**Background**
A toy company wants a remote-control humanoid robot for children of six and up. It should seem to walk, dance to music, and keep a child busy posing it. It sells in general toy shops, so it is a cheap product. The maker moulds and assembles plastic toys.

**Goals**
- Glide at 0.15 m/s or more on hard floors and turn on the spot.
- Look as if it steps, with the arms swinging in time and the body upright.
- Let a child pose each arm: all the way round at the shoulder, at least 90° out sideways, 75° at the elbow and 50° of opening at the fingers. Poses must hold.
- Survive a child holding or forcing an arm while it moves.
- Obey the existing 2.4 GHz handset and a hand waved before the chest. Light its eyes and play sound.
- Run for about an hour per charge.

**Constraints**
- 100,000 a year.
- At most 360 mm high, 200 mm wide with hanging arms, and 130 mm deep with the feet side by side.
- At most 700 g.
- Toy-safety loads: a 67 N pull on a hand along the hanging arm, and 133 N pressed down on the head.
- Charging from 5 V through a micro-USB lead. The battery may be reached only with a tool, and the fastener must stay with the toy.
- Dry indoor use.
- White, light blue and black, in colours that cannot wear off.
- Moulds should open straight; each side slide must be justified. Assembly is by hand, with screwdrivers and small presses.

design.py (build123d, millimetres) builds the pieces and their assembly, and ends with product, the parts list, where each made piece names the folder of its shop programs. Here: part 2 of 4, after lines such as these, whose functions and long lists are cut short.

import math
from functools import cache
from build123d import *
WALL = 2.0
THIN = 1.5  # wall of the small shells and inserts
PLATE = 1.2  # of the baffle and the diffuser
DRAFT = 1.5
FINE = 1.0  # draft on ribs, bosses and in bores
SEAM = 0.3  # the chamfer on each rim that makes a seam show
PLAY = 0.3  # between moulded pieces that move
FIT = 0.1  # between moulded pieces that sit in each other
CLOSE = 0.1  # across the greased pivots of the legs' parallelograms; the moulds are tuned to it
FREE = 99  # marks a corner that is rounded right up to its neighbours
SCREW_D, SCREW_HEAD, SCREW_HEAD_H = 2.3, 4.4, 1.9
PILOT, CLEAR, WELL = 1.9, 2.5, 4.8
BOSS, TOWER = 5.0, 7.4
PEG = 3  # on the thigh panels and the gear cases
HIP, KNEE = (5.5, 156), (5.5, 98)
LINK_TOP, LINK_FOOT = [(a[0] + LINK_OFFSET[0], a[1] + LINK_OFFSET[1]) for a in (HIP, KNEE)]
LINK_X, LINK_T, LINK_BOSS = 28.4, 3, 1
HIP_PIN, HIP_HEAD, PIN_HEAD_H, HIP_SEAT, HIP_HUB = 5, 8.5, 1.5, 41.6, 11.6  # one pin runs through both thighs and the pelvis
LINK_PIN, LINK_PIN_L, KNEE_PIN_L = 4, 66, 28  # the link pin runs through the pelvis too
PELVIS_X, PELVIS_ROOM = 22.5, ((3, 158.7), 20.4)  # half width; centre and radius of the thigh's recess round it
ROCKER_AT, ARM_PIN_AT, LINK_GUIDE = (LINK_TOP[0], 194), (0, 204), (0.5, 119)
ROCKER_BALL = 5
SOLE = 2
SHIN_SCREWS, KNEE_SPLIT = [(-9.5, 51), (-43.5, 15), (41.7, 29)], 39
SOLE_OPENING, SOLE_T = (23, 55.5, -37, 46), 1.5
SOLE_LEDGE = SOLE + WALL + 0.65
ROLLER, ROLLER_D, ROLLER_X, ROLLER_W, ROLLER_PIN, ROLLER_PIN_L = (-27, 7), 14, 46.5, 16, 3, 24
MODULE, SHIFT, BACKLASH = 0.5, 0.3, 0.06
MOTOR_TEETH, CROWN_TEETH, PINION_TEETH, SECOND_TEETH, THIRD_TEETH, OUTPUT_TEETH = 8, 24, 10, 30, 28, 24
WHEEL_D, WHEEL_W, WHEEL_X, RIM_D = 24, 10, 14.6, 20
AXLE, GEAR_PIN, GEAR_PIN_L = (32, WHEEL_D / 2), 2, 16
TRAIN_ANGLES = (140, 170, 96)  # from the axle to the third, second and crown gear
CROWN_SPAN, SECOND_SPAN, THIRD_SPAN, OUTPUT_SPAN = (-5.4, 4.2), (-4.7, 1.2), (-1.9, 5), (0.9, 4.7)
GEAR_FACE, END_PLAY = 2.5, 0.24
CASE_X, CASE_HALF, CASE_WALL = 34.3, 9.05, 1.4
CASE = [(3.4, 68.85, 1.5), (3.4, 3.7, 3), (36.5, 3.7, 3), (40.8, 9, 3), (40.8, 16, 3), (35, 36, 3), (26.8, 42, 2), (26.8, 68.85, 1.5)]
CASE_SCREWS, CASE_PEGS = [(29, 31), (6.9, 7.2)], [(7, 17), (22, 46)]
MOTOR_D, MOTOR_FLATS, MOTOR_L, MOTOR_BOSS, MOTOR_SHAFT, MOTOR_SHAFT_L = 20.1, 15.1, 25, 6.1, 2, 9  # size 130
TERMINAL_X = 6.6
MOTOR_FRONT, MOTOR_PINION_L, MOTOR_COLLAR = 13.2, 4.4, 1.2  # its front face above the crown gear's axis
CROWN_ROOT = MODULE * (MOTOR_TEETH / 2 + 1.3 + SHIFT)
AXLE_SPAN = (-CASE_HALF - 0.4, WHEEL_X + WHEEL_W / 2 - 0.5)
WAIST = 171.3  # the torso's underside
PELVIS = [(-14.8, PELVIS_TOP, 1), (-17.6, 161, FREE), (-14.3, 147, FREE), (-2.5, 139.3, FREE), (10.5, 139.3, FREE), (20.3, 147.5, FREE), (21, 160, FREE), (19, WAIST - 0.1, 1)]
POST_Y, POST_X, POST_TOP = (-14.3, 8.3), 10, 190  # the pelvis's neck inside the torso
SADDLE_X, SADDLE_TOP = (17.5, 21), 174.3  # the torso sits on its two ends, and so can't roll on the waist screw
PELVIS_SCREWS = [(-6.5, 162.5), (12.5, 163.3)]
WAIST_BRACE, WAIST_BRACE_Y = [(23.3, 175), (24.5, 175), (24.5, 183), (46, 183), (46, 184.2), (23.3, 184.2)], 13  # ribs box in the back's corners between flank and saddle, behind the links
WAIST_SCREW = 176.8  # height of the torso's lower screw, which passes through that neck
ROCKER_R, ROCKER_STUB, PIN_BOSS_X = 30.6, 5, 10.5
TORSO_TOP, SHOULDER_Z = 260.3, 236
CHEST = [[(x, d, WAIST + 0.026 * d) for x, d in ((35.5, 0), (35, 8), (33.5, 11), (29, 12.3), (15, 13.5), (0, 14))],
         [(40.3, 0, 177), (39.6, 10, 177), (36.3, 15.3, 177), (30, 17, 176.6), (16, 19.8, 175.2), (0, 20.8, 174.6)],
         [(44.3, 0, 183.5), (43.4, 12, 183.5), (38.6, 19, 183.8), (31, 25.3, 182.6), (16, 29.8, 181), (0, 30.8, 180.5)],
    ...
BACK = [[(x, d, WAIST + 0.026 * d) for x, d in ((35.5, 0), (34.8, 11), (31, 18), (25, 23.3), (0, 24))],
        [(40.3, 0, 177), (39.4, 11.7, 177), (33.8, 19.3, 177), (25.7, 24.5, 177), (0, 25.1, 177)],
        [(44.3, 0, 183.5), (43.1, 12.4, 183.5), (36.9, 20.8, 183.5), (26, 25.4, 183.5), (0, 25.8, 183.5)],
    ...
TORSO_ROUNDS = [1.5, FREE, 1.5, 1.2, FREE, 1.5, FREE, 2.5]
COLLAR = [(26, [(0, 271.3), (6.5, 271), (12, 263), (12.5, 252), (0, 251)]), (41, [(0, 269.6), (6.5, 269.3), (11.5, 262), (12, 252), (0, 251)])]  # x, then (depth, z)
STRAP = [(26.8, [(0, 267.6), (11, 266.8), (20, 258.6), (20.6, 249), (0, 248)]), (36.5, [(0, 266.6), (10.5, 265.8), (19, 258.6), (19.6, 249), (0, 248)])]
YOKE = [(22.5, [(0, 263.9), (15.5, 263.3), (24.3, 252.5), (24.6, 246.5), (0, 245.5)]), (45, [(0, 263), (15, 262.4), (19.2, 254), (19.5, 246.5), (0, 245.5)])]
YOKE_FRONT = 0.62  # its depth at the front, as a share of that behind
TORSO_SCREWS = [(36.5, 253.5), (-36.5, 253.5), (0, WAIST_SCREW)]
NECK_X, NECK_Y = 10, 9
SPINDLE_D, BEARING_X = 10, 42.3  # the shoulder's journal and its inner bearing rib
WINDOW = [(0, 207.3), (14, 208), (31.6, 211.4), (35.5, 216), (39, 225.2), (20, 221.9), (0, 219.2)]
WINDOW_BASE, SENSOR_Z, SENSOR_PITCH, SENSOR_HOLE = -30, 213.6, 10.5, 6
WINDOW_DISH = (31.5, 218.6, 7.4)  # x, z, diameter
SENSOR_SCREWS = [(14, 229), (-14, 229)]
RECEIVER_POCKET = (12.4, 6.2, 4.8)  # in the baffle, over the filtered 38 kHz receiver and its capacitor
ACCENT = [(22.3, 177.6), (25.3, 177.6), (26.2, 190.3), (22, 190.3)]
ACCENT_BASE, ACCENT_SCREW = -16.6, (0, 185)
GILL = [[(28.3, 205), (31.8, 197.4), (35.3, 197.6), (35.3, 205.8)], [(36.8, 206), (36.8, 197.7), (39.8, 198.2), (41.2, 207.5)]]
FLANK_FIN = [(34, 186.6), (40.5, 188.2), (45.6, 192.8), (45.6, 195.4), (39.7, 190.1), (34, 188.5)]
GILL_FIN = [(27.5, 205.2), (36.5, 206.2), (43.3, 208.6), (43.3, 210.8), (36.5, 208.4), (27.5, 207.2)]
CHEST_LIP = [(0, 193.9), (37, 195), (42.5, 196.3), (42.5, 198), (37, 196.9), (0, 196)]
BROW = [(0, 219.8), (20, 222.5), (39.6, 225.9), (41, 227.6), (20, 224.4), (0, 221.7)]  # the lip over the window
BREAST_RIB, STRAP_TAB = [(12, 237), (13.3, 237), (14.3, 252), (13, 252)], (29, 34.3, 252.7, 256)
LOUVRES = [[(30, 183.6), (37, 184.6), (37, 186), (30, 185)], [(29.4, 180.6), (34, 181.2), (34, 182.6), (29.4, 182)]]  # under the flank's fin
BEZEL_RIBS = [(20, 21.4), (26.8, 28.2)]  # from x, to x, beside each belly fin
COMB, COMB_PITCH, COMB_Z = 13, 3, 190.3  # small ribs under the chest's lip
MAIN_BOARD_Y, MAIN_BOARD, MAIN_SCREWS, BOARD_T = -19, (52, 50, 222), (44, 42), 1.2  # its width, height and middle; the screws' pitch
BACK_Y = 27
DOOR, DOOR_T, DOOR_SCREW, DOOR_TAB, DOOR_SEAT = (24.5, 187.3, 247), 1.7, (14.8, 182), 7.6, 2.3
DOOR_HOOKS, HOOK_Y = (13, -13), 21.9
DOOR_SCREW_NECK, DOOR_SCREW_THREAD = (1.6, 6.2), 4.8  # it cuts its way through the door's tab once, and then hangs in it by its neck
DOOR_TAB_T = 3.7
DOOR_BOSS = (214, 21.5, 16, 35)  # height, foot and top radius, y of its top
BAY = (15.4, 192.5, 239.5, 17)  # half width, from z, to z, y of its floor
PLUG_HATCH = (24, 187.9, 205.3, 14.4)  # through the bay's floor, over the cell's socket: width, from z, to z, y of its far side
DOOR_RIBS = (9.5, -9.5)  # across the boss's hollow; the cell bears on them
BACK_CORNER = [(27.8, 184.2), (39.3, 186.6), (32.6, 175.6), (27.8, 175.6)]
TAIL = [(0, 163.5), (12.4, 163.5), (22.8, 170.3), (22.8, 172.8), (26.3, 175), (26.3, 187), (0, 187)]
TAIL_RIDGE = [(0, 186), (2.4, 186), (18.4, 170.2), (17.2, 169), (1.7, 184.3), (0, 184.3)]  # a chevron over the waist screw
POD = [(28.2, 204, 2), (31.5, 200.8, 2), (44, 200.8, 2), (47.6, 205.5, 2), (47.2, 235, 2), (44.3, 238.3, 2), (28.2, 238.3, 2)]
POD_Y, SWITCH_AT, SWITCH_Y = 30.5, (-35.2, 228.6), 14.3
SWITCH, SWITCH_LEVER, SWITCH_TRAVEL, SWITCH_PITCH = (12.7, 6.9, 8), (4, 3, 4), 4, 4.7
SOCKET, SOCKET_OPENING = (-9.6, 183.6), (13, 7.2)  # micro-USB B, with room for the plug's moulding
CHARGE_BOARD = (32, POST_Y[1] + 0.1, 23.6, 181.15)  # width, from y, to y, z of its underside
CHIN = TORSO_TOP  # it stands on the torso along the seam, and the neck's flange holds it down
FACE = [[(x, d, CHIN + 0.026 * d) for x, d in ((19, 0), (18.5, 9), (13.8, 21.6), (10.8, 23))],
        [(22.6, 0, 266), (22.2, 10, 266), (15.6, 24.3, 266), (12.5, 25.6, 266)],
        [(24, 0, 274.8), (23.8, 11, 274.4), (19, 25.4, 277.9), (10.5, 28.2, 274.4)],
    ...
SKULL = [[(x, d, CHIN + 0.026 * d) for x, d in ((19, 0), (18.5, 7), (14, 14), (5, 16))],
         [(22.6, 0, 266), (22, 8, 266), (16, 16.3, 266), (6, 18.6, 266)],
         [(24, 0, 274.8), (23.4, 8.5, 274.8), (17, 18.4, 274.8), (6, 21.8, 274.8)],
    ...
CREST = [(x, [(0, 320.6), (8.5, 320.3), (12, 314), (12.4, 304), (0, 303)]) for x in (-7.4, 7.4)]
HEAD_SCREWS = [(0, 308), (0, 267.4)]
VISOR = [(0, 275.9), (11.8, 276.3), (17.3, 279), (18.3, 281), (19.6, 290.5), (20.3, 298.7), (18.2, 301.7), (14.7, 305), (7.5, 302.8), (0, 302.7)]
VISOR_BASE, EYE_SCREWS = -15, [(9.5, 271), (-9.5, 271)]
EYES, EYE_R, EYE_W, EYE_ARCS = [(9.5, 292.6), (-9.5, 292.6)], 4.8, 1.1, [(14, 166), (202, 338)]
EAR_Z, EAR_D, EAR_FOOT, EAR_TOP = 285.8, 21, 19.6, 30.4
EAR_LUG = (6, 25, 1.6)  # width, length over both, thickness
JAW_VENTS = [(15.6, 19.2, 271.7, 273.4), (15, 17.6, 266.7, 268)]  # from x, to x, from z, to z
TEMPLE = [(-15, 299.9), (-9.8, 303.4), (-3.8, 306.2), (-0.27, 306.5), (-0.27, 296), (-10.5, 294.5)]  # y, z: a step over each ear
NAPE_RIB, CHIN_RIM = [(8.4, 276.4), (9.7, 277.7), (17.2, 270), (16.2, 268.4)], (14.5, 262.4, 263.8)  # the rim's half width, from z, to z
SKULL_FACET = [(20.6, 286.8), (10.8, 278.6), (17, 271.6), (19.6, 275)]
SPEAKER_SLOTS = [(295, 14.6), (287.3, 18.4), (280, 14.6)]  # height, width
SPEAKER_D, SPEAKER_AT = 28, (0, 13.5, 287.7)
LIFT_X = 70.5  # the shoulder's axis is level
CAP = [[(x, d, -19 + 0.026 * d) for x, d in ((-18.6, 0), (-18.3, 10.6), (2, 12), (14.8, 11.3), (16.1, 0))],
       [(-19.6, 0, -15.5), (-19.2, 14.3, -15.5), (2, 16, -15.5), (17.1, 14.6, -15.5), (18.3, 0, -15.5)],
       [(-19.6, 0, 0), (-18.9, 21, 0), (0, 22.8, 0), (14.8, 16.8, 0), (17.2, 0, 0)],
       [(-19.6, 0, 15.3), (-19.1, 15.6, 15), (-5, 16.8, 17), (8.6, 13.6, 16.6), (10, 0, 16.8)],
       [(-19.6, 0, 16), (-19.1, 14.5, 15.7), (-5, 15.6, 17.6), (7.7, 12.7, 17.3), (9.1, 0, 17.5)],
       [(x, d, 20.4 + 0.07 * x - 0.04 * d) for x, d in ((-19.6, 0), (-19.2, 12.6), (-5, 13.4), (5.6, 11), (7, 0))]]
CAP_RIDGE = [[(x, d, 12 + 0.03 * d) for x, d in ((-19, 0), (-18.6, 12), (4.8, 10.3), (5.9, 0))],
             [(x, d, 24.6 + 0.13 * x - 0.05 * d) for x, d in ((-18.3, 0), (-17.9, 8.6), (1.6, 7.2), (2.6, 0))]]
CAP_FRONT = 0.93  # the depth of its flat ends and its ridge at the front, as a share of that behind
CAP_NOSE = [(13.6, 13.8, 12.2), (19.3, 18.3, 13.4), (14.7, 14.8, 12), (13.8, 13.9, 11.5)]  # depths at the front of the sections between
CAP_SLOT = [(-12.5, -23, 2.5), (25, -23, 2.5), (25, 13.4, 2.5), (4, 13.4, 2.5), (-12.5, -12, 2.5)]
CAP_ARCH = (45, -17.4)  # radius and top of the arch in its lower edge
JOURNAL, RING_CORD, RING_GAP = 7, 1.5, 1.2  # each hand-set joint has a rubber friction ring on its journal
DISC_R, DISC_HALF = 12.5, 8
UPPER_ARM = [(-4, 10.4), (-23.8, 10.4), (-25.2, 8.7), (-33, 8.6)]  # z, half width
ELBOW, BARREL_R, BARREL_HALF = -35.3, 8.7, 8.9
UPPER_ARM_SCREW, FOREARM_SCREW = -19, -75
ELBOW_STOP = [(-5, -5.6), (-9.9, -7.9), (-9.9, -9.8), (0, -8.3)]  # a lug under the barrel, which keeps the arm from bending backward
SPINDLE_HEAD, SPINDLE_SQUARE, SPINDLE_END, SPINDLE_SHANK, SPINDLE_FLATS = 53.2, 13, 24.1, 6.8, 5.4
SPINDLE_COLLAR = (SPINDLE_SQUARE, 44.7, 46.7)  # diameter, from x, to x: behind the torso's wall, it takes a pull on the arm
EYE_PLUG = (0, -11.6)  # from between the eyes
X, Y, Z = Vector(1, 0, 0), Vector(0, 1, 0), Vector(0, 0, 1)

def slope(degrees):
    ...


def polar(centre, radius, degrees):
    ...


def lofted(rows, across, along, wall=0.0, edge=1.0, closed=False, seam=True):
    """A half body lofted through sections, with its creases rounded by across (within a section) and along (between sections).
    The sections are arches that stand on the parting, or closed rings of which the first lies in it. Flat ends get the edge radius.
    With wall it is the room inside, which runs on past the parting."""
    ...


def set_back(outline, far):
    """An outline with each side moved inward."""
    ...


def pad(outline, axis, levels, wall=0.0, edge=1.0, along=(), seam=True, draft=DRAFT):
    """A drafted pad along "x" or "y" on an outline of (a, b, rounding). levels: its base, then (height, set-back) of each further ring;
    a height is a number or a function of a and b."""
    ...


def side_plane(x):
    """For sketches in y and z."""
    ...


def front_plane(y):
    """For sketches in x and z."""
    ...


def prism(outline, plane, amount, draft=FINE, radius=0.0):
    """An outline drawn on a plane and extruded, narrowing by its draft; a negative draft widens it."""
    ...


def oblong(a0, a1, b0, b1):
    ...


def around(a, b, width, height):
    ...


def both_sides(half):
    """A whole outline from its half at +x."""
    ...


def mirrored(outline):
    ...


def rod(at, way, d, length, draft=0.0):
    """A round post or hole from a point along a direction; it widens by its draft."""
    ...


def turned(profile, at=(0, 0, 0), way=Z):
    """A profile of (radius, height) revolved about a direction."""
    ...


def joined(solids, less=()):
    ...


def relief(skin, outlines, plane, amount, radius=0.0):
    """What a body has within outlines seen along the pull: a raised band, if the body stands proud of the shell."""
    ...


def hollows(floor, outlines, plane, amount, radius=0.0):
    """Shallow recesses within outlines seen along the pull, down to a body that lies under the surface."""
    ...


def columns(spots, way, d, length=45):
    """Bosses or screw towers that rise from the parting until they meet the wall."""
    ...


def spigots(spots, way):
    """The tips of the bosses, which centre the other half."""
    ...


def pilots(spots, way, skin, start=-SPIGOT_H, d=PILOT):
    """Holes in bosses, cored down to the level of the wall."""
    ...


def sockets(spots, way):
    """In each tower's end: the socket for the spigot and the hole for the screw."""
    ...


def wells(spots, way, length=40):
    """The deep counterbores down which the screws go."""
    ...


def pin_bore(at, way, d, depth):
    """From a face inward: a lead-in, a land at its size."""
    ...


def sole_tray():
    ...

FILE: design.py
@cache
def make_left_sole_plate():
    # Slides in from the inner side, round wheel and roller. Its ends lie on the shells' floor, under the toe screw and the gear case
    x0, x1, y0, y1 = SOLE_OPENING
    toe_y, toe_z = SHIN_SCREWS[1]
    with BuildPart() as plate:
        with BuildSketch(Plane.XY.offset(SOLE + FIT)):
            Polygon(*oblong(x0 + FIT, x1 - FIT, y0 + FIT, y1 - FIT), align=None)
        extrude(amount=SOLE_LEDGE - SOLE - FIT + 0.2)
        with BuildSketch(Plane.XY.offset(SOLE_LEDGE)):
            Polygon(*oblong(x0 + 3, x1 - 7, toe_y - 1.5, y0 + 1.6), align=None)
            Polygon(*oblong(x0 + 3, x1 - 3, y1 - 1.6, y1 + 2.5), align=None)
        extrude(amount=1.3)
        add(prism(oblong(x0 + 5, x0 + 11, toe_y - 0.8, toe_y + 0.8), Plane.XY.offset(SOLE_LEDGE + 1), toe_z - TOWER / 2 - 0.3 - SOLE_LEDGE - 1))
        add(sole_tray(), mode=Mode.SUBTRACT)
        with BuildSketch(Plane.XY):
            for x, y, length in ((ROLLER_X - ROLLER_W / 2 - 0.8, ROLLER[0], ROLLER_D), (CASE_X + WHEEL_X - WHEEL_W / 2 - 0.4, AXLE[0], 19.4)):
                Polygon(*oblong(x, x1, y - length / 2, y + length / 2), align=None)
        extrude(amount=8, mode=Mode.SUBTRACT)
    return plate.part


@cache
def make_toe_roller():
    # Runs free on its pin
    r, half, bore = ROLLER_D / 2, ROLLER_W / 2, ROLLER_PIN / 2 + 0.1
    quarter = [(bore + 0.1, half), (bore + 1.3, half), (bore + 1.5, 0.8), (r - 1.7, 0.8), (r - 1.5, half - 0.3), (r - 0.15, half - 0.3)]
    with BuildPart() as roller:
        add(turned([(bore, 0), *quarter, (r, 0), *[(a, -b) for a, b in quarter[::-1]]]))
    return roller.part


THIRD_AT = polar(AXLE, MODULE * (PINION_TEETH + OUTPUT_TEETH) / 2, TRAIN_ANGLES[0])
SECOND_AT = polar(THIRD_AT, MODULE * (PINION_TEETH + THIRD_TEETH) / 2, TRAIN_ANGLES[1])
CROWN_AT = polar(SECOND_AT, MODULE * (PINION_TEETH + SECOND_TEETH) / 2, TRAIN_ANGLES[2])
MOTOR_AT = (CROWN_AT[0], CROWN_AT[1] + MOTOR_FRONT)


def gear_face(teeth, shift):
    """Involute teeth of 20 degrees, the first on +x."""
    pitch = MODULE * teeth / 2
    base, root, tip = pitch * math.cos(math.radians(20)), pitch - MODULE * (1.25 - shift), pitch + MODULE * (1 + shift - 0.15 * (shift > 0))
    involute = lambda r: math.degrees(math.tan(a := math.acos(min(base / r, 1))) - a)
    half = lambda r: math.degrees((MODULE * (math.pi / 2 + 2 * shift * slope(20)) - BACKLASH) / (2 * pitch)) + involute(pitch) - involute(r)
    low = max(base, root + 0.1)
    flank = [(low, half(low)), ((low + tip) / 2, half((low + tip) / 2)), (tip, half(tip))]
    edges = []
    for k in range(teeth):
        at = lambda r, a, n=0: polar((0, 0), r, 360 * (k + n) / teeth + a)
        edges += [Edge.make_line(at(root, -half(low)), at(low, -half(low))), Edge.make_three_point_arc(*[at(r, -a) for r, a in flank]),
                  Edge.make_line(at(tip, -half(tip)), at(tip, half(tip))), Edge.make_three_point_arc(*[at(r, a) for r, a in flank[::-1]]),
                  Edge.make_line(at(low, half(low)), at(root, half(low))), Edge.make_line(at(root, half(low)), at(root, -half(low), 1))]
    return Face(Wire(edges))


def toothed(teeth, shift, z0, z1):
    return prism(gear_face(teeth, shift), Plane.XY.offset(z0), z1 - z0, 0)


def running_bore(z0, z1):
    return rod((0, 0, z0 - 1), Z, GEAR_PIN + 0.15, z1 - z0 + 2)


def compound_gear(teeth, span):
    with BuildPart() as gear:
        add(toothed(teeth, -SHIFT, span[0], span[0] + GEAR_FACE))
        add(toothed(PINION_TEETH, SHIFT, span[0] + 1, span[1]))
        add(running_bore(*span), mode=Mode.SUBTRACT)
    return gear.part


@cache
def make_second_gear():
    return compound_gear(SECOND_TEETH, SECOND_SPAN)


@cache
def make_third_gear():
    return compound_gear(THIRD_TEETH, THIRD_SPAN)


@cache
def make_output_gear():
    with BuildPart() as gear:
        add(toothed(OUTPUT_TEETH, -SHIFT, *OUTPUT_SPAN))
        add(rod((0, 0, 0), Z, GEAR_PIN - 0.04, 6), mode=Mode.SUBTRACT)
    return gear.part


@cache
def make_crown_gear():
    """Face teeth for the motor's pinion, and its own pinion on a long hub."""
    pitch, tip = MODULE * CROWN_TEETH / 2, CROWN_ROOT - 2.15 * MODULE
    section = lambda r, root, land: Wire.make_polygon([(r, -root, CROWN_ROOT + 0.01), (r, root, CROWN_ROOT + 0.01), (r, land, tip), (r, -land, tip)])
    tooth = Solid.make_loft([section(pitch - 0.2, 0.48, 0.2), section(pitch + 1, 0.66, 0.1)], True)
    with BuildPart() as gear:
        add(rod((0, 0, CROWN_ROOT), Z, 2 * pitch + 2.3, CROWN_SPAN[1] - CROWN_ROOT))
        with PolarLocations(0, CROWN_TEETH):
            add(tooth)
        add(rod((0, 0, -1.9), Z, 6.3, CROWN_ROOT + 2, FINE))
        add(toothed(PINION_TEETH, SHIFT, CROWN_SPAN[0], -1))
        add(running_bore(*CROWN_SPAN), mode=Mode.SUBTRACT)
    return gear.part


@cache
def make_motor_pinion():
    with BuildPart() as pinion:
        add(toothed(MOTOR_TEETH, SHIFT, 0, MOTOR_PINION_L))
        add(rod((0, 0, -MOTOR_COLLAR), Z, 5.3, MOTOR_COLLAR))
        add(rod((0, 0, -2), Z, MOTOR_SHAFT - 0.06, 8), mode=Mode.SUBTRACT)
    return pinion.part


def axle_profile():
    r, (start, end) = GEAR_PIN / 2, AXLE_SPAN
    return [(0, start), (r - 0.2, start), (r, start + 0.3), (r, end - 0.3), (r - 0.2, end), (0, end)]


def axle_knurls(hand):
    """One lies within the output gear, one within the wheel. Both feet have the same gear case, so the gear is near the left wheel and far from the right one."""
    return [tuple(sorted((hand * (OUTPUT_SPAN[0] + 0.3), hand * (OUTPUT_SPAN[1] - 0.3)))), (WHEEL_X - WHEEL_W / 2 + 0.5, AXLE_SPAN[1] - 0.5)]


def plain_axle():
    with BuildPart() as axle:
        add(turned(axle_profile()))
    return axle.part


@cache
def make_axle():
    """The left foot's; it is smooth wherever it runs in the case or passes a gear."""
    return plain_axle()


@cache
def make_right_axle():
    """Differs only in the place of the gear's knurl."""
    return plain_axle()


@cache
def make_wheel():
    r, half, bore = RIM_D / 2, WHEEL_W / 2, GEAR_PIN / 2 - 0.015
    quarter = [(bore, half), (bore + 1.6, half), (bore + 1.75, 0.8), (r - 1.6, 0.8), (r - 1.45, half), (r - 0.4, half), (r - 0.08, half - 0.4)]
    with BuildPart() as wheel:
        add(turned([*quarter, (r, 0), *[(a, -b) for a, b in quarter[::-1]]]))
    return wheel.part


@cache
def make_tyre():
    """Stretched on to the wheel."""
    r, half, seat = WHEEL_D / 2, WHEEL_W / 2 - 0.4, RIM_D / 2 - 0.45
    with BuildPart() as tyre:
        add(turned([(seat, 0), (seat + 0.1, half), (r - 0.6, half), (r - 0.1, half - 0.6), (r, 0), (r - 0.1, 0.6 - half), (r - 0.6, -half), (seat + 0.1, -half)]))
    return tyre.part


@cache
def case_skin(side, wall=0.0):
    return pad(CASE, "x", [0, (side * CASE_HALF, 0)], wall, 0.6, seam=False, draft=FINE)


def case_notches(side):
    """For the motor's boss and its terminals."""
    y, z = MOTOR_AT
    return [prism(oblong(y - 8.3, y + 8.3, z + MOTOR_L - 1, z + MOTOR_L + 4), side_plane(-side), 4.2 * side)]


def case_holes(side):
    return wells([Vector(0, *p) for p in CASE_SCREWS], -X, 10) if side < 0 else []


def case_half(side):
    skin, way, screws, (y, z) = case_skin(side), X * side, [Vector(0, *p) for p in CASE_SCREWS], MOTOR_AT
    ends = [(CROWN_AT, CROWN_SPAN[side > 0]), (SECOND_AT, SECOND_SPAN[side > 0]), (THIRD_AT, THIRD_SPAN[1] * side), (AXLE, OUTPUT_SPAN[1] * side)]
    with BuildPart() as case:
        add(skin)
        inside = columns(screws, way, BOSS if side > 0 else TOWER - 0.2, 14) + [rod((x + side * END_PLAY / 2, *p), way, 4.4, 9, FINE) for p, x in ends]
        inside += [prism(oblong(0, 32, z - 1.7, z + 0.02), side_plane(side * CASE_HALF), -side * 11)]  # the motor stands on this rib
        add(case_skin(side, CASE_WALL).cut(*inside), mode=Mode.SUBTRACT)
        if side < 0:  # half bosses reach past a neighbour's wheel, to take the thrust of the third and the output gear
            add([rod((x - END_PLAY / 2, *p), way, 4.7, x + CASE_HALF - 1, FINE).cut(rod((x, *past), way, 2 * math.dist(p, past) + 0.6, 12, -FINE))
                 for p, x, past in ((THIRD_AT, THIRD_SPAN[0], SECOND_AT), (AXLE, OUTPUT_SPAN[0], THIRD_AT))])
        add([turned([(0, -0.5), (PEG / 2, -0.5), (PEG / 2, 2.4), (PEG / 2 - 0.4, 2.8), (0, 2.8)], (side * CASE_HALF, *p), way) for p in CASE_PEGS])
        if side > 0:
            add(spigots(screws, way))
        cuts = pilots(screws, way, skin) if side > 0 else sockets(screws, way)
        cuts += [rod((0, *p), way, GEAR_PIN + FIT, GEAR_PIN_L / 2 + FIT) for p, _ in ends[:3]]  # the pins are shut in between the halves
        cuts += [rod((-side, *AXLE), way, GEAR_PIN + 0.2, 12), rod((0, y, z - 3), Z, MOTOR_BOSS + FIT, 4)]
        add(cuts + case_notches(side) + case_holes(side), mode=Mode.SUBTRACT)
    return case.part


@cache
def make_gear_case():
    return case_half(-1)


@cache
def make_gear_case_lid():
    return case_half(1)


@cache
def make_motor():
    top = Align.CENTER, Align.CENTER, Align.MAX
    with BuildPart() as motor:
        for shrink, start, length in ((0, 0, MOTOR_L - 5), (1, 5 - MOTOR_L, 5)):  # steel can, plastic end cap
            with BuildSketch(Plane.XY.offset(start)):
                Circle((MOTOR_D - shrink) / 2)
                Rectangle(MOTOR_D + 1, MOTOR_FLATS - shrink, mode=Mode.INTERSECT)
            extrude(amount=-length)
        fillet(motor.faces().sort_by(Axis.Z)[-1].edges(), 0.9)
        Cylinder(MOTOR_BOSS / 2, 1.6, align=(Align.CENTER, Align.CENTER, Align.MIN))
        Cylinder(MOTOR_SHAFT / 2 + 0.02, 5.2, mode=Mode.SUBTRACT)
        with Locations((0, 0, -MOTOR_L)):
            Cylinder(MOTOR_BOSS / 2, 1.5, align=top)  # rear bearing
        with Locations((-TERMINAL_X, 0, -MOTOR_L), (TERMINAL_X, 0, -MOTOR_L)):
            Box(0.4, 2, 3, align=top)  # terminals
    return motor.part


@cache
def make_motor_shaft():
    # Its knurl under the pinion is not drawn
    with BuildPart() as shaft:
        add(rod((0, 0, -2.5), Z, MOTOR_SHAFT, MOTOR_SHAFT_L + 2.5))
        chamfer(shaft.edges().group_by(Axis.Z)[-1], 0.2)
    return shaft.part


@cache
def pelvis_skin(side, wall=0.0):
    post = [(y, z, 1.5) for y, z in oblong(*POST_Y, 158, POST_TOP)]
    saddle = [(y, z, 1) for y, z in oblong(POST_Y[0] + 0.8, POST_Y[1] - 0.8, 163, SADDLE_TOP)]
    return joined([pad(PELVIS, "x", [0, (side * 16, 0), (side * PELVIS_X, 1.6)], wall, 1, [2], draft=FINE),
                   *[pad(outline, "x", [0, (side * x, 0)], wall, edge, draft=FINE, seam=False) for outline, x, edge in ((post, POST_X, 1), (saddle, SADDLE_X[1], 0.6))]])


def pelvis_notches():
    """Half holes for the rocker's stub and for the torso's boss and tower."""
    return [rod((0, ROCKER_AT[0], POST_TOP - 10), Z, ROCKER_STUB + 0.25, 12), rod((0, POST_Y[0] - 1, WAIST_SCREW), Y, BOSS + 0.65, 5), rod((0, POST_Y[1] - 4, WAIST_SCREW), Y, TOWER + 0.45, 5)]


def pelvis_bores(side):
    """For the two pins that run through and bear on a land in each flank; the link pin's knurl bites in the left half."""
    sizes = (HIP, HIP_PIN + CLOSE), (LINK_TOP, LINK_PIN + (-0.06 if side > 0 else CLOSE))
    return [pin_bore((side * PELVIS_X, *p), X * side, d, PELVIS_X - PIN_BOSS_X + 1) for p, d in sizes]


def pelvis_holes(side):
    return wells([Vector(0, *p) for p in PELVIS_SCREWS], -X) if side < 0 else []


def pelvis_half(side):
    skin, way, screws = pelvis_skin(side), X * side, [Vector(0, *p) for p in PELVIS_SCREWS]
    with BuildPart() as pelvis:
        add(skin)
        inside = columns(screws, way, BOSS if side > 0 else TOWER) + [rod((side * PIN_BOSS_X, *p), way, d + 4, 14, FINE) for p, d in ((HIP, HIP_PIN), (LINK_TOP, LINK_PIN))]
        inside += [prism(oblong(POST_Y[0] - 1, POST_Y[1] + 1, POST_TOP - 8.4, POST_TOP - 6.7), side_plane(side * POST_X), -side * 12)]  # the rocker's lower bearing
        inside += [prism(around(y, WAIST_SCREW + 0.2, 6.6, 10.4), side_plane(side * POST_X), -side * 12) for y in POST_Y]  # thicker walls where the torso's boss and tower enter
        add(pelvis_skin(side, WALL).cut(*inside), mode=Mode.SUBTRACT)
        if side > 0:
            add(spigots(screws, way))
        add((pilots(screws, way, skin) if side > 0 else sockets(screws, way)) + pelvis_notches() + pelvis_bores(side) + pelvis_holes(side), mode=Mode.SUBTRACT)
    return pelvis.part


@cache
def make_pelvis_left():
    return pelvis_half(1)


@cache
def make_pelvis_right():
    return pelvis_half(-1)


@cache
def make_hip_rocker():
    # A ball at each end lies in a leg link, so one leg goes back as the other goes forward; it rises and falls a little with them
    top, r = POST_TOP - ROCKER_AT[1], ROCKER_STUB / 2
    with BuildPart() as rocker:
        add([prism(around(0, 0, 2 * (ROCKER_R - 4), 3.8), front_plane(0), 3 * side, DRAFT) for side in (1, -1)])
        add(turned([(0, top - 8.8), (r, top - 8.6), (r, top - 3.75), (r + 1, top - 3.6), (r + 1, top - 2.35), (r, top - 2.25), (r - 0.05, -1), (0, -1)]))
        add([rod((side * (ROCKER_R - 5), 0, 0), X * side, 3.6, 5) for side in (1, -1)])
        with Locations((ROCKER_R, 0, 0), (-ROCKER_R, 0, 0)):
            Sphere(ROCKER_BALL / 2)
    return rocker.part


def on_seam(spots, y=0.0):
    return [Vector(x, y, z) for x, z in spots]


def left_and_right(outlines):
    return [*outlines, *[mirrored(outline) for outline in outlines]]


def arches(halves, side):
    return [[(x, side * d, z) for x, d, z in both_sides(row)] for row in halves]


def block_on_seam(ends, side, hand, wall, edge=1.0):
    """A block between two profiles, whose flanks lean in for draft."""
    return lofted([[(hand * (x + lean * 0.04 * d), side * d, z) for d, z in profile] for (x, profile), lean in zip(ends, (1, -1))], [2.5, 1.5, 1], [], wall, edge)


@cache
def torso_core(side, wall=0.0):
    across = [3, 2, 1.5, FREE, 4] if side < 0 else [3, 3, 3, 4]
    return lofted(arches(CHEST if side < 0 else BACK, side), across + across[-2::-1], TORSO_ROUNDS, wall, 1.2)


def door_frame():
    half, low, high = DOOR
    return oblong(-half - 2.4, half + 2.4, low - 1.6, high + 2.6)


@cache
def torso_skin(side, wall=0.0):
    yoke = [(x, [(d * (YOKE_FRONT if side < 0 else 1), z) for d, z in profile]) for x, profile in YOKE]
    bodies = [torso_core(side, wall), *[block_on_seam(ends, side, hand, wall, edge) for ends, edge in ((COLLAR, 1), (yoke, 1.8)) for hand in (1, -1)]]
    if side < 0:
        bodies += [block_on_seam(STRAP, side, hand, wall) for hand in (1, -1)]
    else:
        bodies += [pad(outline, "y", [12, (POD_Y - 2.2, 0), (POD_Y, 1.6)], wall, 0.6, [0.8], False) for outline in (POD, mirrored(POD))]
    return joined(bodies)


def pelvis_notch(side):
    """Its roof comes down on the ends of the pelvis's saddle."""
    seat = SADDLE_TOP + (abs(POST_Y[side > 0]) - 0.8 - SADDLE_X[0]) * slope(FINE)
    outline = both_sides([(PELVIS_X + 0.7, 160), (PELVIS_X + 0.7, seat), (SADDLE_X[0], seat), (SADDLE_X[0] - 1, seat + 0.5)])
    return prism(outline, front_plane(-side), -side * (27 if side < 0 else 23))


def torso_notches(side):
    """Openings along the seam: for the neck, the pelvis, and each leg link with the motor's wires beside it."""
    notch = lambda outline, depth: prism(outline, front_plane(-side), -side * (depth + 1), DRAFT)
    low, link = WAIST - 2, (LINK_X - 3, LINK_X + LINK_T + 1.5)
    return [notch(oblong(-NECK_X - 0.15, NECK_X + 0.15, TORSO_TOP - 3.5, TORSO_TOP + 2), NECK_Y + 0.1), pelvis_notch(side),
            *[notch(outline, 8.3 if side < 0 else 12.5) for outline in left_and_right([oblong(*link, low, WAIST + 4.5)])]]


def spindle_holes():
    return [rod((hand * 40, 0, SHOULDER_Z), X * hand, SPINDLE_D + 0.25, 12.5) for hand in (1, -1)]


def bearing_ribs(side):
    """The shoulders' inner bearings, each tied to the side wall above and below, and the lands on that wall for the spindles' collars."""
    half = [(BEARING_X, 9), (54, 9), (54, 7.7), (BEARING_X + 1.3, 7.7)]
    channel = [(x, SHOULDER_Z + z) for x, z in half] + [(x, SHOULDER_Z - z) for x, z in half[::-1]]
    land = oblong(SPINDLE_COLLAR[2] + PLAY, 53, SHOULDER_Z - 8.4, SHOULDER_Z + 8.4)
    return [prism(outline, front_plane(-side), -side * 34, -0.7) for outline in left_and_right([channel, land])]


def pelvis_stop(side):
    """A shelf that sits on the pelvis and closes round its neck."""
    depth = abs(POST_Y[side > 0]) + FIT + 1
    half = POST_X + FIT / 2 + depth * slope(0.6)
    neck = prism(oblong(-half, half, WAIST, POST_TOP), front_plane(-side), -side * depth, 0.6)
    return prism(oblong(-24.6, 24.6, WAIST, SADDLE_TOP + 1.7), front_plane(-side * 0.5), -side * 28, -0.7).cut(pelvis_notch(side), neck)


def main_screws():
    return [(a * MAIN_SCREWS[0] / 2, MAIN_BOARD[2] + b * MAIN_SCREWS[1] / 2) for a in (1, -1) for b in (1, -1)]


def window_prism(gap=0.0, start=0.0):
    return prism(set_back(both_sides(WINDOW), gap - 0.3 + start * slope(FINE)), front_plane(WINDOW_BASE + 2 - start), 26 - start)


def accent_prisms(gap=0.0):
    return [prism(outline, front_plane(ACCENT_BASE + 4), 22, 0.8) for outline in left_and_right([set_back(ACCENT, gap - 0.2)])]


def chest_openings():
    return [window_prism(), *accent_prisms()]


@cache
def make_chest_shell():
    skin, screws = torso_skin(-1), on_seam(TORSO_SCREWS)
    seats = on_seam(main_screws(), MAIN_BOARD_Y) + on_seam(SENSOR_SCREWS, WINDOW_BASE) + on_seam([ACCENT_SCREW], ACCENT_BASE - THIN)
    with BuildPart() as chest:
        add(skin)
        add(relief(torso_core(-1, -1.2), [both_sides(CHEST_LIP), *left_and_right([GILL_FIN])], front_plane(-24), 24) + relief(torso_core(-1, -0.8), left_and_right([FLANK_FIN]), front_plane(-11), 22))
        bezels = [oblong(*span, ACCENT[0][1], ACCENT[-1][1]) for span in BEZEL_RIBS]
        add(relief(torso_core(-1, -0.8), [both_sides(BROW), *left_and_right([BREAST_RIB])], front_plane(-20), 32) + relief(torso_core(-1, -0.8), left_and_right(LOUVRES + bezels), front_plane(-14), 22))
        add(relief(torso_core(-1, -1.2), left_and_right([oblong(*STRAP_TAB)]), front_plane(-16), 14))
        add(relief(torso_core(-1, -0.5), [around((k - COMB // 2) * COMB_PITCH, COMB_Z, 1.6, 3) for k in range(COMB)], front_plane(-30), 12))
        inside = columns(screws, -Y, BOSS) + [rod(at, -Y, BOSS, 26, FINE) for at in seats] + bearing_ribs(-1) + [pelvis_stop(-1)]
        add(joined([torso_skin(-1, WALL), *torso_notches(-1)], inside), mode=Mode.SUBTRACT)
        add(spigots(screws, -Y))
        add(pilots(screws, -Y, skin) + pilots(seats, -Y, skin, 0) + spindle_holes() + chest_openings(), mode=Mode.SUBTRACT)
        add(hollows(torso_core(-1, 0.8), left_and_right(GILL), front_plane(-20), 26), mode=Mode.SUBTRACT)
    return chest.part


def door_tab(gap):
    x, z = DOOR_SCREW
    with BuildSketch() as tab:
        with Locations((x, z + 2.5)):
            SlotCenterToCenter(5, DOOR_TAB + 2 * gap, rotation=90)
    return tab.face()


def door_screw_hole():
    """The pilot begins behind a clearance hole, in which the undone screw's thread hangs free."""
    free, wide = DOOR_SCREW_THREAD, SCREW_D / 2 + 0.2
    profile = [(0, -0.1), (wide + 0.08, -0.1), (wide, free - 0.4), (PILOT / 2, free), (PILOT / 2 - 0.07, 2 * free + 1), (0, 2 * free + 1)]
    return turned(profile, (DOOR_SCREW[0], BACK_Y - DOOR_TAB_T, DOOR_SCREW[1]), -Y)


def back_openings():
    """Cored from behind: door seat, battery bay, socket and switch openings, vents and screw wells."""
    (half, low, high), (bay, bottom, top, floor), (sx, sz), (hatch, sill, lintel, far_side) = DOOR, BAY, SWITCH_AT, PLUG_HATCH
    sunk = lambda outline, y, draft=FINE, radius=0.0: prism(outline, front_plane(y), y - 34, -draft, radius)
    cuts = [sunk(oblong(-half - 0.15, half + 0.15, low - 0.15, high + 0.15), BACK_Y - DOOR_T), sunk(oblong(-bay, bay, bottom, top), floor, FINE, 1), sunk(door_tab(0.15), BACK_Y - DOOR_TAB_T),
            door_screw_hole(), sunk(oblong(SOCKET[0] - hatch / 2, SOCKET[0] + hatch / 2, sill, lintel), far_side),
            sunk(oblong(SOCKET[0] - SOCKET_OPENING[0] / 2, SOCKET[0] + SOCKET_OPENING[0] / 2, SOCKET[1] - SOCKET_OPENING[1] / 2, low + 1), 22.5),
            *[sunk(oblong(x - 3.3, x + 3.3, high - 5, high + 0.14), 22.5, 0) for x in DOOR_HOOKS],
            prism(around(sx, sz, 8.6, 4.7), front_plane(POD_Y - 1.8), -2.4, -48), sunk(around(sx, sz, 8.4, 4.5), POD_Y - 4, 0),
            *[prism(oblong(x, 43.4, z - 0.5, z + 0.5), front_plane(POD_Y - 0.7), -1.2, -30) for x, z in ((33, 213), (35.2, 209.2), (38, 205.6))]]
    return cuts + wells(on_seam(TORSO_SCREWS), Y)


def back_pockets():
    """Cored from inside: for the switch and its slider, the door's hooks and the charge board."""
    width, front, rear, under = CHARGE_BOARD
    return [prism(around(*SWITCH_AT, SWITCH[0] + 0.3, SWITCH[1] + 0.3), front_plane(SWITCH_Y), -SWITCH[2], 0.7), prism(around(*SWITCH_AT, 11.8, 6.3), front_plane(SWITCH_Y), -13.1, 0.7),
            *[prism(around(x, DOOR[2] + 0.5, 7, 4.6), front_plane(20), -3.5, 0) for x in DOOR_HOOKS],
            prism(around(SOCKET[0], under + BOARD_T / 2, width + 0.4, BOARD_T + 0.4), front_plane(front), front - rear, 0.6)]

@cache
def make_back_shell():
    skin, screws, (bay, bottom, top, floor), (width, front, _, under) = torso_skin(1), on_seam(TORSO_SCREWS), BAY, CHARGE_BOARD
    band = both_sides([(0, 249), (7.3, 249), (12, 258.5), (0, 258.5)])
    struts = [[(26.5, 197.5), (28.3, 199.3), (39.5, 189.3), (37, 187.5)], [(28.5, 240), (28.5, 241.8), (43, 245.6), (43.5, 243.8)]]
    hoses = [[polar((27.8, 175.2), r, a + b) for r, b in ((4, -6), (8.6, -5), (8.6, 5), (4, 6))] for a in (29, 46, 63, 80)]
    tail_face = lambda high: lambda x, z: 26.8 + high + 0.1 * (z - 187)
    with BuildPart() as back:
        add(skin)
        add([prism(door_frame(), front_plane(23), 23 - BACK_Y, 3), pad([(*p, 0.8) for p in both_sides(TAIL)], "y", [21.8, (tail_face(0), 0)], 0, 0.7, seam=False),
             prism(oblong(31.4, 38.6, 217, 234.5), front_plane(POD_Y - 0.3), -1.2, 25, 1.8)])
        add(relief(pad([(*p, 0.8) for p in both_sides(TAIL)], "y", [22, (tail_face(0.7), 0)], seam=False), [both_sides(TAIL_RIDGE)], front_plane(24), -5))
        add([prism(outline, front_plane(BACK_Y - 0.2), -1.2, 12) for outline in left_and_right([oblong(DOOR[0] + 0.5, DOOR[0] + 2.1, 198.5, 207)])])  # where the door's bars run on
        add(relief(torso_core(1, -0.7), [band, *left_and_right(struts)], front_plane(17), -14))
        inside = columns(screws, Y, TOWER) + bearing_ribs(1) + [pelvis_stop(1), rod((DOOR_SCREW[0], 11.2, DOOR_SCREW[1]), Y, BOSS, 15, FINE)]
        inside += [prism(outline, front_plane(y), y - 32, -FINE) for outline, y in [(door_frame(), 23.5), (oblong(-bay - 1.7, bay + 1.7, bottom - 1.7, top + 1.7), floor - 1.8),
                   (around(*DOOR_SCREW, 10.4, 10.4), 21.7), (around(*SWITCH_AT, SWITCH[0] + 2.8, SWITCH[1] + 2.8), SWITCH_Y + 2),
                   *[(around(SOCKET[0] + hand * width / 2, under + BOARD_T / 2, 3, 4.2), front + 4) for hand in (1, -1)],
                   *[(brace, WAIST_BRACE_Y) for brace in left_and_right([WAIST_BRACE])]]]
        add(joined([torso_skin(1, WALL), *torso_notches(1)], inside), mode=Mode.SUBTRACT)
        add(sockets(screws, Y) + spindle_holes() + back_pockets(), mode=Mode.SUBTRACT)
        add(back_openings() + hollows(torso_core(1, 0.9), left_and_right([BACK_CORNER]), front_plane(11), -20), mode=Mode.SUBTRACT)
        add([s for hose in relief(torso_core(1, 0.15), left_and_right(hoses), front_plane(11), -20) for s in hose.cut(torso_core(1, 1.4)).solids() if s.center().Y > 14])
    return back.part


def door_boss(wall=0.0):
    z, foot, top, y = DOOR_BOSS
    return turned([(0, BACK_Y - 1 - 1.5 * bool(wall)), (foot - wall, BACK_Y - 1 - 1.5 * bool(wall)), (foot - 0.3 - wall, BACK_Y + 1.5 - 0.3 * wall), (top + 0.8 - 0.6 * wall, y - 0.6 - 0.8 * wall),
                   (top - 0.6 - 0.3 * wall, y - wall), (0, y - wall)], (0, 0, z), Y)


def door_holes():
    z = DOOR_BOSS[0]
    dents = [prism(oblong(x - 1.3, x + 1.3, 240, 243), front_plane(BACK_Y - 0.5), -1, -20) for x in (13, -13, 19.7, -19.7)]
    grooves = [prism(outline, front_plane(DOOR_BOSS[3] - 0.5), -1, -10) for outline in left_and_right([[(8.6, z + 2.6), (9.2, z + 1.8), (14.4, z + 4.9), (13.8, z + 5.7)]])]
    lines = [prism(outline, front_plane(BACK_Y - 0.4), -1, -15) for outline in left_and_right([oblong(7.5, DOOR[0] + 1, 235.7, 236.2), oblong(DOOR[0] - 0.8, DOOR[0] + 1, 219.4, 221.6)])]
    return dents + grooves + lines + [rod((DOOR_SCREW[0], BACK_Y - DOOR_SEAT, DOOR_SCREW[1]), Y, WELL, 4, FINE)]


@cache
def make_battery_door():
    (half, low, high), (z, foot, _, top) = DOOR, DOOR_BOSS
    raised = lambda outline, y, h, draft=20: prism(outline, front_plane(y - 0.2), -h - 0.2, draft)
    triangle = both_sides([(0, z + 11.5), (12, z - 6.5), (5.5, z - 7.5), (4.5, z - 6), (0, z - 6)])
    with BuildPart() as door:
        add(prism(oblong(-half, half, low, high), front_plane(BACK_Y - DOOR_T), -DOOR_T, 0))
        add([door_boss(), prism(door_tab(0), front_plane(BACK_Y - DOOR_TAB_T), -DOOR_TAB_T) & Solid.make_box(40, 20, 20, Plane((0, 15, low - 19)))])
        add([raised(oblong(-6.2, 6.2, z + foot - 2, high - 0.3), BACK_Y, 0.8), raised(triangle, top, 1.3, 25),
             *[raised(outline, BACK_Y, 1.2) for outline in left_and_right([[(12, z - 15), (14.5, z - 11), (half - 0.3, z - 16.5), (half - 0.3, z - 20)], oblong(17, half - 0.3, z - 11.5, z - 7)])]])
        add([raised(outline, BACK_Y, 0.6) for outline in left_and_right([[(7, z - 19), (9, z - 17.5), (half - 0.3, z - 23.3), (half - 0.3, z - 25)]])])
        add(relief(door_boss(-0.7), [oblong(-1.6, 1.6, z + 15, z + foot)], front_plane(BACK_Y), -10))
        add([turned([(0, -0.3), (1.6, -0.3), (1.4, 0.7), (0.7, 1.2), (0, 1.2)], (x, BACK_Y, 232.5), Y) for x in (18, -18, 22.3, -22.3)])
        for x in DOOR_HOOKS:
            add(prism([(HOOK_Y, high - 1.5), (BACK_Y - 1, high - 1.5), (BACK_Y - 1, high), (23.4, high), (23.3, high + 2.2), (HOOK_Y, high + 2.2)], side_plane(x - 3), 6, 0))
        ribs = [prism(around(x, z, 1.1, 2 * foot), front_plane(BACK_Y - DOOR_T), BACK_Y - DOOR_T - top, -0.7) for x in DOOR_RIBS]
        add([door_boss(DOOR_T).cut(*ribs), rod((DOOR_SCREW[0], 20, DOOR_SCREW[1]), Y, PILOT, 8), *door_holes()], mode=Mode.SUBTRACT)
    return door.part


@cache
def make_switch_slider():
    """Sits on the switch's lever; z points out of the back."""
    w, h, deep = SWITCH_LEVER
    with BuildPart() as slider:
        add(prism(oblong(-3.3, 3.3, -2.8, 2.8), Plane.XY.offset(1), 4))
        add(prism(oblong(-1.7, 1.7, -2, 2), Plane.XY.offset(4.5), 3.6, 3))
        fillet(slider.faces().sort_by(Axis.Z)[-1].edges(), 0.5)
        add(prism(around(0, 0, w + 2 * FIT, h + 2 * FIT), Plane.XY, deep, 0), mode=Mode.SUBTRACT)
    return slider.part


def eyelets(spots, down_to, y, thick):
    """Lugs that lie under the screws."""
    with BuildSketch() as lugs:
        for x, z in spots:
            with Locations((x, (z + down_to) / 2)):
                SlotCenterToCenter(abs(z - down_to), 6.4, rotation=90)
            with Locations((x, z)):
                Circle(CLEAR / 2, mode=Mode.SUBTRACT)
    return [prism(face, front_plane(y), -thick, 0) for face in lugs.faces()]


def window_room(share=1.0):
    return window_prism(FIT + PLATE * share, -0.5) & torso_core(-1, 0.9 + 1.9 * share)


def sensor_spots():
    """The receiver between its two emitters."""
    return [(k * SENSOR_PITCH, SENSOR_Z) for k in (-1, 0, 1)]


def window_holes():
    x, z, d = WINDOW_DISH
    dishes = [max(rod((hand * x, -30, z), -Y, d - 0.6, 16, 2).cut(torso_core(-1, 1.7)).solids(), key=lambda s: s.volume) for hand in (1, -1)]
    return dishes + [rod((x, -38, z), -Y, SENSOR_HOLE, 12) for x, z in sensor_spots()]


@cache
def make_chest_window():
    with BuildPart() as window:
        add(window_prism(FIT, 2 - THIN) & torso_core(-1, 0.9))
        add(eyelets(SENSOR_SCREWS, 222, WINDOW_BASE, THIN))
        add([window_room(), *window_holes()], mode=Mode.SUBTRACT)
    return window.part


def baffle_bores():
    (width, height, depth), y = RECEIVER_POCKET, WINDOW_BASE + THIN + PLATE
    return [prism(around(0, SENSOR_Z, width, height + 0.3), front_plane(y + 1), depth + 1, 0.7), *[rod((x, y + 0.8, z), -Y, SENSOR_HOLE + 0.2, 16, -0.7) for x, z in sensor_spots()]]


@cache
def make_sensor_baffle():
    # Three tubes keep the emitters' light from the receiver
    y = WINDOW_BASE + THIN
    with BuildPart() as baffle:
        add(prism(oblong(-18.5, 18.5, SENSOR_Z - 6, SENSOR_SCREWS[0][1] + 3.2), front_plane(y), -PLATE, 0, 2))
        add([rod((x, y + 0.2, z), -Y, SENSOR_HOLE + 2.2, 12.5, -0.7) for x, z in sensor_spots()])
        add(prism(around(0, SENSOR_Z, 2 * SENSOR_PITCH - SENSOR_HOLE + 1, SENSOR_HOLE + 2.5), front_plane(y + 0.2), RECEIVER_POCKET[2] + 0.2, 0.7))
        add(baffle_bores() + [rod(at, Y, CLEAR, 6) for at in on_seam(SENSOR_SCREWS, y - 1)], mode=Mode.SUBTRACT)
    return baffle.part


@cache
def make_belly_accent():
    """Two dark fins that stand in the belly's slots, on one bar."""
    x, z = ACCENT_SCREW
    with BuildPart() as accent:
        add([(fin & torso_core(-1, 0.6)).split(front_plane(ACCENT_BASE)) for fin in accent_prisms(FIT)])
        add(prism(oblong(-24, 24, z - 3, z + 3), front_plane(ACCENT_BASE), THIN, 0))
        add(rod((x, ACCENT_BASE + 1, z), -Y, CLEAR, 4), mode=Mode.SUBTRACT)
    return accent.part


@cache
def head_core(side, wall=0.0):
    return lofted(arches(FACE if side < 0 else SKULL, side), [FREE] * 6, [FREE, 0.3, 0.3, FREE, FREE, FREE], wall, 1)


@cache
def head_skin(side, wall=0.0):
    return joined([head_core(side, wall), block_on_seam(CREST, side, 1, wall, 2.8)])


def head_trim(side):
    """The neck with its flange, and the arches over the ears."""
    neck = both_sides([(NECK_X + 3.5, TORSO_TOP - 3.9), (NECK_X + 3.5, TORSO_TOP - WALL - 0.1), (NECK_X, TORSO_TOP - WALL - 0.1), (NECK_X, CHIN + 1.2)])
    above = lambda hand: prism(oblong(hand * 15, hand * 32, EAR_Z + 1, 305), front_plane(0), -side * 18, 4)
    bows = [turned([(10, 21), (14.8, 21), (14.4, 24.5), (13.2, 26.2), (10, 26.6)], (0, 0, EAR_Z), X * hand) & above(hand) for hand in (1, -1)]
    return [prism(neck, front_plane(0), -side * NECK_Y, DRAFT), *bows]


def head_notches(side):
    return [prism(oblong(WALL - NECK_X, NECK_X - WALL, TORSO_TOP - 6, CHIN + 3.4), front_plane(-side), -side * (NECK_Y - WALL + 1), DRAFT),
            *[rod((hand * 18, 0, EAR_Z), X * hand, EAR_D + 2 * FIT, 10) for hand in (1, -1)]]


def visor_prism(gap=0.0, start=-8.0):
    return prism(set_back(both_sides(VISOR), gap - (start + 24) * slope(FINE)), front_plane(start), start + 33)


def head_openings():
    return [prism(around(0, z, width, 3.2), front_plane(17), -12, -FINE, 1.5) for z, width in SPEAKER_SLOTS] + wells(on_seam(HEAD_SCREWS), Y)


def ear_channels():
    """A plate behind each ear disc, tied to the wall above and below its lugs. It reaches on into the front half, where its end backs the visor's rim."""
    half, plate = EAR_LUG[1] / 2 + 0.25, EAR_FOOT - 0.25
    upper = [(plate - 1.1, half + 1.1), (27, half + 1.1), (27, half), (plate, half)]
    channel = [(x, EAR_Z + z) for x, z in upper] + [(x, EAR_Z - z) for x, z in upper[::-1]]
    return [prism(outline, front_plane(VISOR_BASE + THIN + FIT), -36, -0.55) for outline in left_and_right([channel])]


def ear_keepers():
    """They hold the upper lugs down on that plate."""
    outline = oblong(EAR_FOOT + EAR_LUG[2] + FIT, 27, EAR_Z + EAR_D / 2 + 0.4, EAR_Z + EAR_LUG[1] / 2 + 0.7)
    return [prism(outline, front_plane(-0.5), -14, -0.55) for outline in left_and_right([outline])]


def head_reliefs(side):
    """The band over the crown, the temples' steps, the rim of the chin and the ribs of the nape."""
    outline = [(0, 301), (14.5, 303), (14.6, 317), (0, 317)] if side < 0 else [(0, 291), (10.4, 291), (14.6, 313), (14.6, 317), (0, 317)]
    proud, (half, low, high) = head_core(side, -0.55), CHIN_RIM
    temples = [s for hand in (1, -1) if side < 0 for s in (prism(TEMPLE, side_plane(hand * 17), hand * 11, 0) & proud).solids()]
    ribs = relief(proud, [oblong(-half, half, low, high), *left_and_right([NAPE_RIB] * (side > 0))], front_plane(side * 8), -side * 20)
    return relief(proud, [both_sides(outline)], front_plane(side * 0.27), -side * 32) + temples + ribs


@cache
def make_head_front():
    skin, screws, seats = head_skin(-1), on_seam(HEAD_SCREWS), on_seam(EYE_SCREWS, VISOR_BASE)
    with BuildPart() as head:
        add(skin)
        add(head_trim(-1) + head_reliefs(-1))
        add(joined([head_skin(-1, WALL), *head_notches(-1)], columns(screws, -Y, BOSS) + [rod(at, -Y, BOSS, 14, FINE) for at in seats]), mode=Mode.SUBTRACT)
        add(spigots(screws, -Y))
        add(pilots(screws, -Y, skin) + pilots(seats, -Y, skin, 0) + [visor_prism()], mode=Mode.SUBTRACT)
        add(hollows(head_core(-1, 0.8), left_and_right([oblong(*vent) for vent in JAW_VENTS]), front_plane(-10), 20), mode=Mode.SUBTRACT)
    return head.part


@cache
def make_head_rear():
    screws, r = on_seam(HEAD_SCREWS), SPEAKER_D / 2
    with BuildPart() as head:
        add(head_skin(1))
        add(head_trim(1) + head_reliefs(1))
        ring = turned([(r + 0.15, -2.5), (r + 1.4, -2.5), (r + 1.7, 12), (r - 1.6, 12), (r - 1.3, 0), (r + 0.1, 0)], SPEAKER_AT, Y)  # the speaker's seat
        add(joined([head_skin(1, WALL), *head_notches(1)], columns(screws, Y, TOWER) + [ring] + ear_channels() + ear_keepers()), mode=Mode.SUBTRACT)
        add([channel & head_core(-1, WALL + 0.25) for channel in ear_channels()])
        add(sockets(screws, Y) + head_openings() + hollows(head_core(1, 0.7), left_and_right([SKULL_FACET]), front_plane(7), -20), mode=Mode.SUBTRACT)
    return head.part


def eye_arcs(width, y, amount, draft):
    with BuildSketch() as arcs:
        for eye in EYES:
            for start, end in EYE_ARCS:
                SlotArc(Edge.make_circle(EYE_R, Plane((*eye, 0)), start, end), width)
    return [prism(face, front_plane(y), amount, draft) for face in arcs.faces()]


def visor_room(wall):
    return visor_prism(FIT + wall, VISOR_BASE + 2.5) & head_core(-1, 0.3 + wall)


@cache
def make_visor():
    """Opaque; the eyes shine through its four arcs."""
    with BuildPart() as visor:
        add(visor_prism(FIT, VISOR_BASE + THIN) & head_core(-1, 0.3))
        add(eyelets(EYE_SCREWS, 276.7, VISOR_BASE, THIN))
        add([visor_room(THIN), *eye_arcs(EYE_W + 0.35, -20, 12, 0)], mode=Mode.SUBTRACT)
    return visor.part


def eye_plate():
    """Outline of the diffuser and the eye board, which straddle the head's lower boss."""
    return both_sides([(0, 273), (4.2, 273), (4.2, 267.8), (14, 267.8), (16.5, 280), (16.5, 299.6), (0, 299.6)])


def eye_cups(wall):
    y = VISOR_BASE + THIN
    return [rod((x, y + (2 if wall else 0.5), z), -Y, 2 * (EYE_R + 1.4 - wall), 8 + (1.5 - wall if wall else 0), -FINE) for x, z in EYES]


@cache
def make_eye_diffuser():
    """A milky cup over each lamp, with two arcs that carry its light through the visor."""
    y = VISOR_BASE + THIN
    with BuildPart() as diffuser:
        add(prism(eye_plate(), front_plane(y), -PLATE, 0, 1))
        add(eye_cups(0))
        add([arc & head_core(-1, 0.2) for arc in eye_arcs(EYE_W + 0.2, y - 7, 10, FINE)])
        add(eye_cups(1.2) + [prism(around(0, EYES[0][1] + EYE_PLUG[1], 8, 4.4), front_plane(y - 1), -4, 0, 1)] + [rod(at, Y, CLEAR, 6) for at in on_seam(EYE_SCREWS, y - 1)], mode=Mode.SUBTRACT)
    return diffuser.part


def ear_room(wall=THIN):
    r, high = EAR_D / 2, EAR_TOP - EAR_FOOT
    return turned([(0, -1), (r - wall, -1), (r - wall - 0.2, high - 5.2), (r - 4, high - 1 - wall), (0, high - 1 - wall)])


@cache
def make_ear_disc():
    """z points out of the head. Its rim stands on the plate behind it, and two lugs lie under the head's wall."""
    r, high = EAR_D / 2, EAR_TOP - EAR_FOOT
    with BuildPart() as ear:
        with BuildSketch(Plane.XZ):
            with BuildLine():
                Polyline((r - 3.6, high - 0.3), (r - 4.3, high), (r - 5, high), (r - 5.7, high - 1), (0, high - 1), (0, 0), (r, 0), (r - 0.15, high - 4.8))
                TangentArc((r - 0.15, high - 4.8), (r - 3.6, high - 0.3), tangent=(-0.2, 1))
            make_face()
        revolve(axis=Axis.Z)
        with BuildSketch():
            RectangleRounded(*EAR_LUG[:2], 0.5)
        extrude(amount=EAR_LUG[2])
        add(ear_room(), mode=Mode.SUBTRACT)
        add([prism(oblong(-w, w, z - 0.45, z + 0.45), Plane.XY.offset(high - 1.35), 2, -10) for z, w in ((-2.3, 6.8), (0, 7.6), (2.3, 6.8))], mode=Mode.SUBTRACT)
    return ear.part


@cache
def cap_skin(side, wall=0.0):
    body, ridge = ([[(x, side * d * (CAP_FRONT if side < 0 else 1), z) for x, d, z in row] for row in rows] for rows in (CAP, CAP_RIDGE))
    if side < 0:
        body[1:-1] = [[(x, -d, z) for (x, _, z), d in zip(row, (0, *depths, 0))] for row, depths in zip(CAP[1:], CAP_NOSE)]
    return joined([lofted(body, [3.5, FREE, 4], [2.2, FREE, 0.5, 0.3], wall, 1.3), lofted(ridge, [3, 3.5], [], wall, 2.6)])


def cap_notches(side):
    return [pad(CAP_SLOT, "y", [-side, (side * (DISC_HALF + 0.7), 0)], edge=2, seam=False), rod((-21, 0, 0), X, SPINDLE_D + FIT, 5)]


def cap_arch(side, start, wall=0.0):
    radius, top = CAP_ARCH
    return rod((2, side * start, top - radius), Y * side, 2 * (radius + wall), 15, 2)


def cap_holes(side):
    return [cap_arch(side, 5)] + wells([Vector()], Y) * (side > 0)


def cap_half(side):
    skin, way, half = cap_skin(side), Y * side, SPINDLE_SQUARE / 2 + 0.05
    shoulder = DISC_HALF + (RING_GAP - 0.1 if side > 0 else 0)
    with BuildPart() as cap:
        add(skin)
        inside = [turned([(0, -2), (JOURNAL / 2 - 0.15, -2), (JOURNAL / 2, shoulder), (5.1, shoulder), (5.4, 24), (0, 24)], way=way)]
        inside += [prism(oblong(-21, -13.9, up * half, up * (half + 1.3)), front_plane(-side), -side * 22, -0.6) for up in (1, -1)]  # they grip the spindle's square
        inside += [prism(oblong(SPINDLE_HEAD + 2.15 - LIFT_X, -13.8, -half - 1.3, half + 1.3), front_plane(-side), -side * 22, -0.6)]
        inside += [cap_arch(side, DISC_HALF + 0.75, THIN)]
        add(joined([cap_skin(side, WALL), *cap_notches(side)], inside), mode=Mode.SUBTRACT)
        if side < 0:
            add(spigots([Vector()], way))
        add((pilots([Vector()], way, skin) if side < 0 else sockets([Vector()], way)) + cap_holes(side), mode=Mode.SUBTRACT)
    return cap.part


@cache
def make_left_cap_front():
    return cap_half(-1)


@cache
def make_left_cap_rear():
    return cap_half(1)


def limb_section(z, depth, out, side, corner, lean=0.0):
    half = [(-depth, 0), (-depth + 0.09 * (out - corner), out - corner), (-depth + corner + 0.5, out)]
    return [(side * u, y, z + lean * u) for y, u in half + [(-y, u) for y, u in half[::-1]]]


@cache
def upper_arm_skin(side, wall=0.0):
    bow = [(0, DISC_R), *[polar((0, 0), DISC_R / math.cos(math.pi / 10), a) for a in range(72, -73, -36)], (0, -DISC_R)]
    disc = lofted([[(side * u, end * (DISC_HALF - 0.02 * u), z) for u, z in bow] for end in (-1, 1)], [FREE] * 5, [], wall, 1.6)
    leans = [-0.03, 0, 0, 0.03]
    shaft = lofted([limb_section(z, DISC_HALF - 0.35, out, side, 2.6, lean) for (z, out), lean in zip(UPPER_ARM, leans)], [1.2] * 4, [0.5, 0.5], wall)
    r, half = BARREL_R - wall, BARREL_HALF - wall
    start = [(0, -0.8), (r, -0.8)] if wall else [(0, 0), (r - SEAM, 0), (r, 0.8 * SEAM)]
    return joined([disc, shaft, turned([*start, (r - 0.2, half - 0.5), (r - 0.7, half), (0, half)], (0, 0, ELBOW), X * side)])


def upper_arm_notches():
    return [rod((0, -10, 0), Y, JOURNAL + 0.25, 20)]


def upper_arm_holes(side):
    return wells([Vector(0, 0, UPPER_ARM_SCREW)], -X) if side < 0 else []


def upper_arm_half(side):
    skin, way, screws = upper_arm_skin(side), X * side, [Vector(0, 0, UPPER_ARM_SCREW)]
    with BuildPart() as arm:
        add(skin)
        if side > 0:
            add(prism([(y, ELBOW + z) for y, z in ELBOW_STOP], side_plane(0), BARREL_HALF - 1, DRAFT))
        add(upper_arm_skin(side, 1.7).cut(*columns(screws, way, BOSS if side > 0 else TOWER)), mode=Mode.SUBTRACT)
        if side > 0:
            add(spigots(screws, way))
        cuts = (pilots(screws, way, skin) if side > 0 else sockets(screws, way)) + [rod((0, 0, ELBOW), way, JOURNAL + 0.25, 12)]
        add(cuts + upper_arm_notches() + upper_arm_holes(side), mode=Mode.SUBTRACT)
    return arm.part


@cache
def make_left_upper_arm_outer():
    return upper_arm_half(1)


@cache
def make_upper_arm_inner():
    return upper_arm_half(-1)
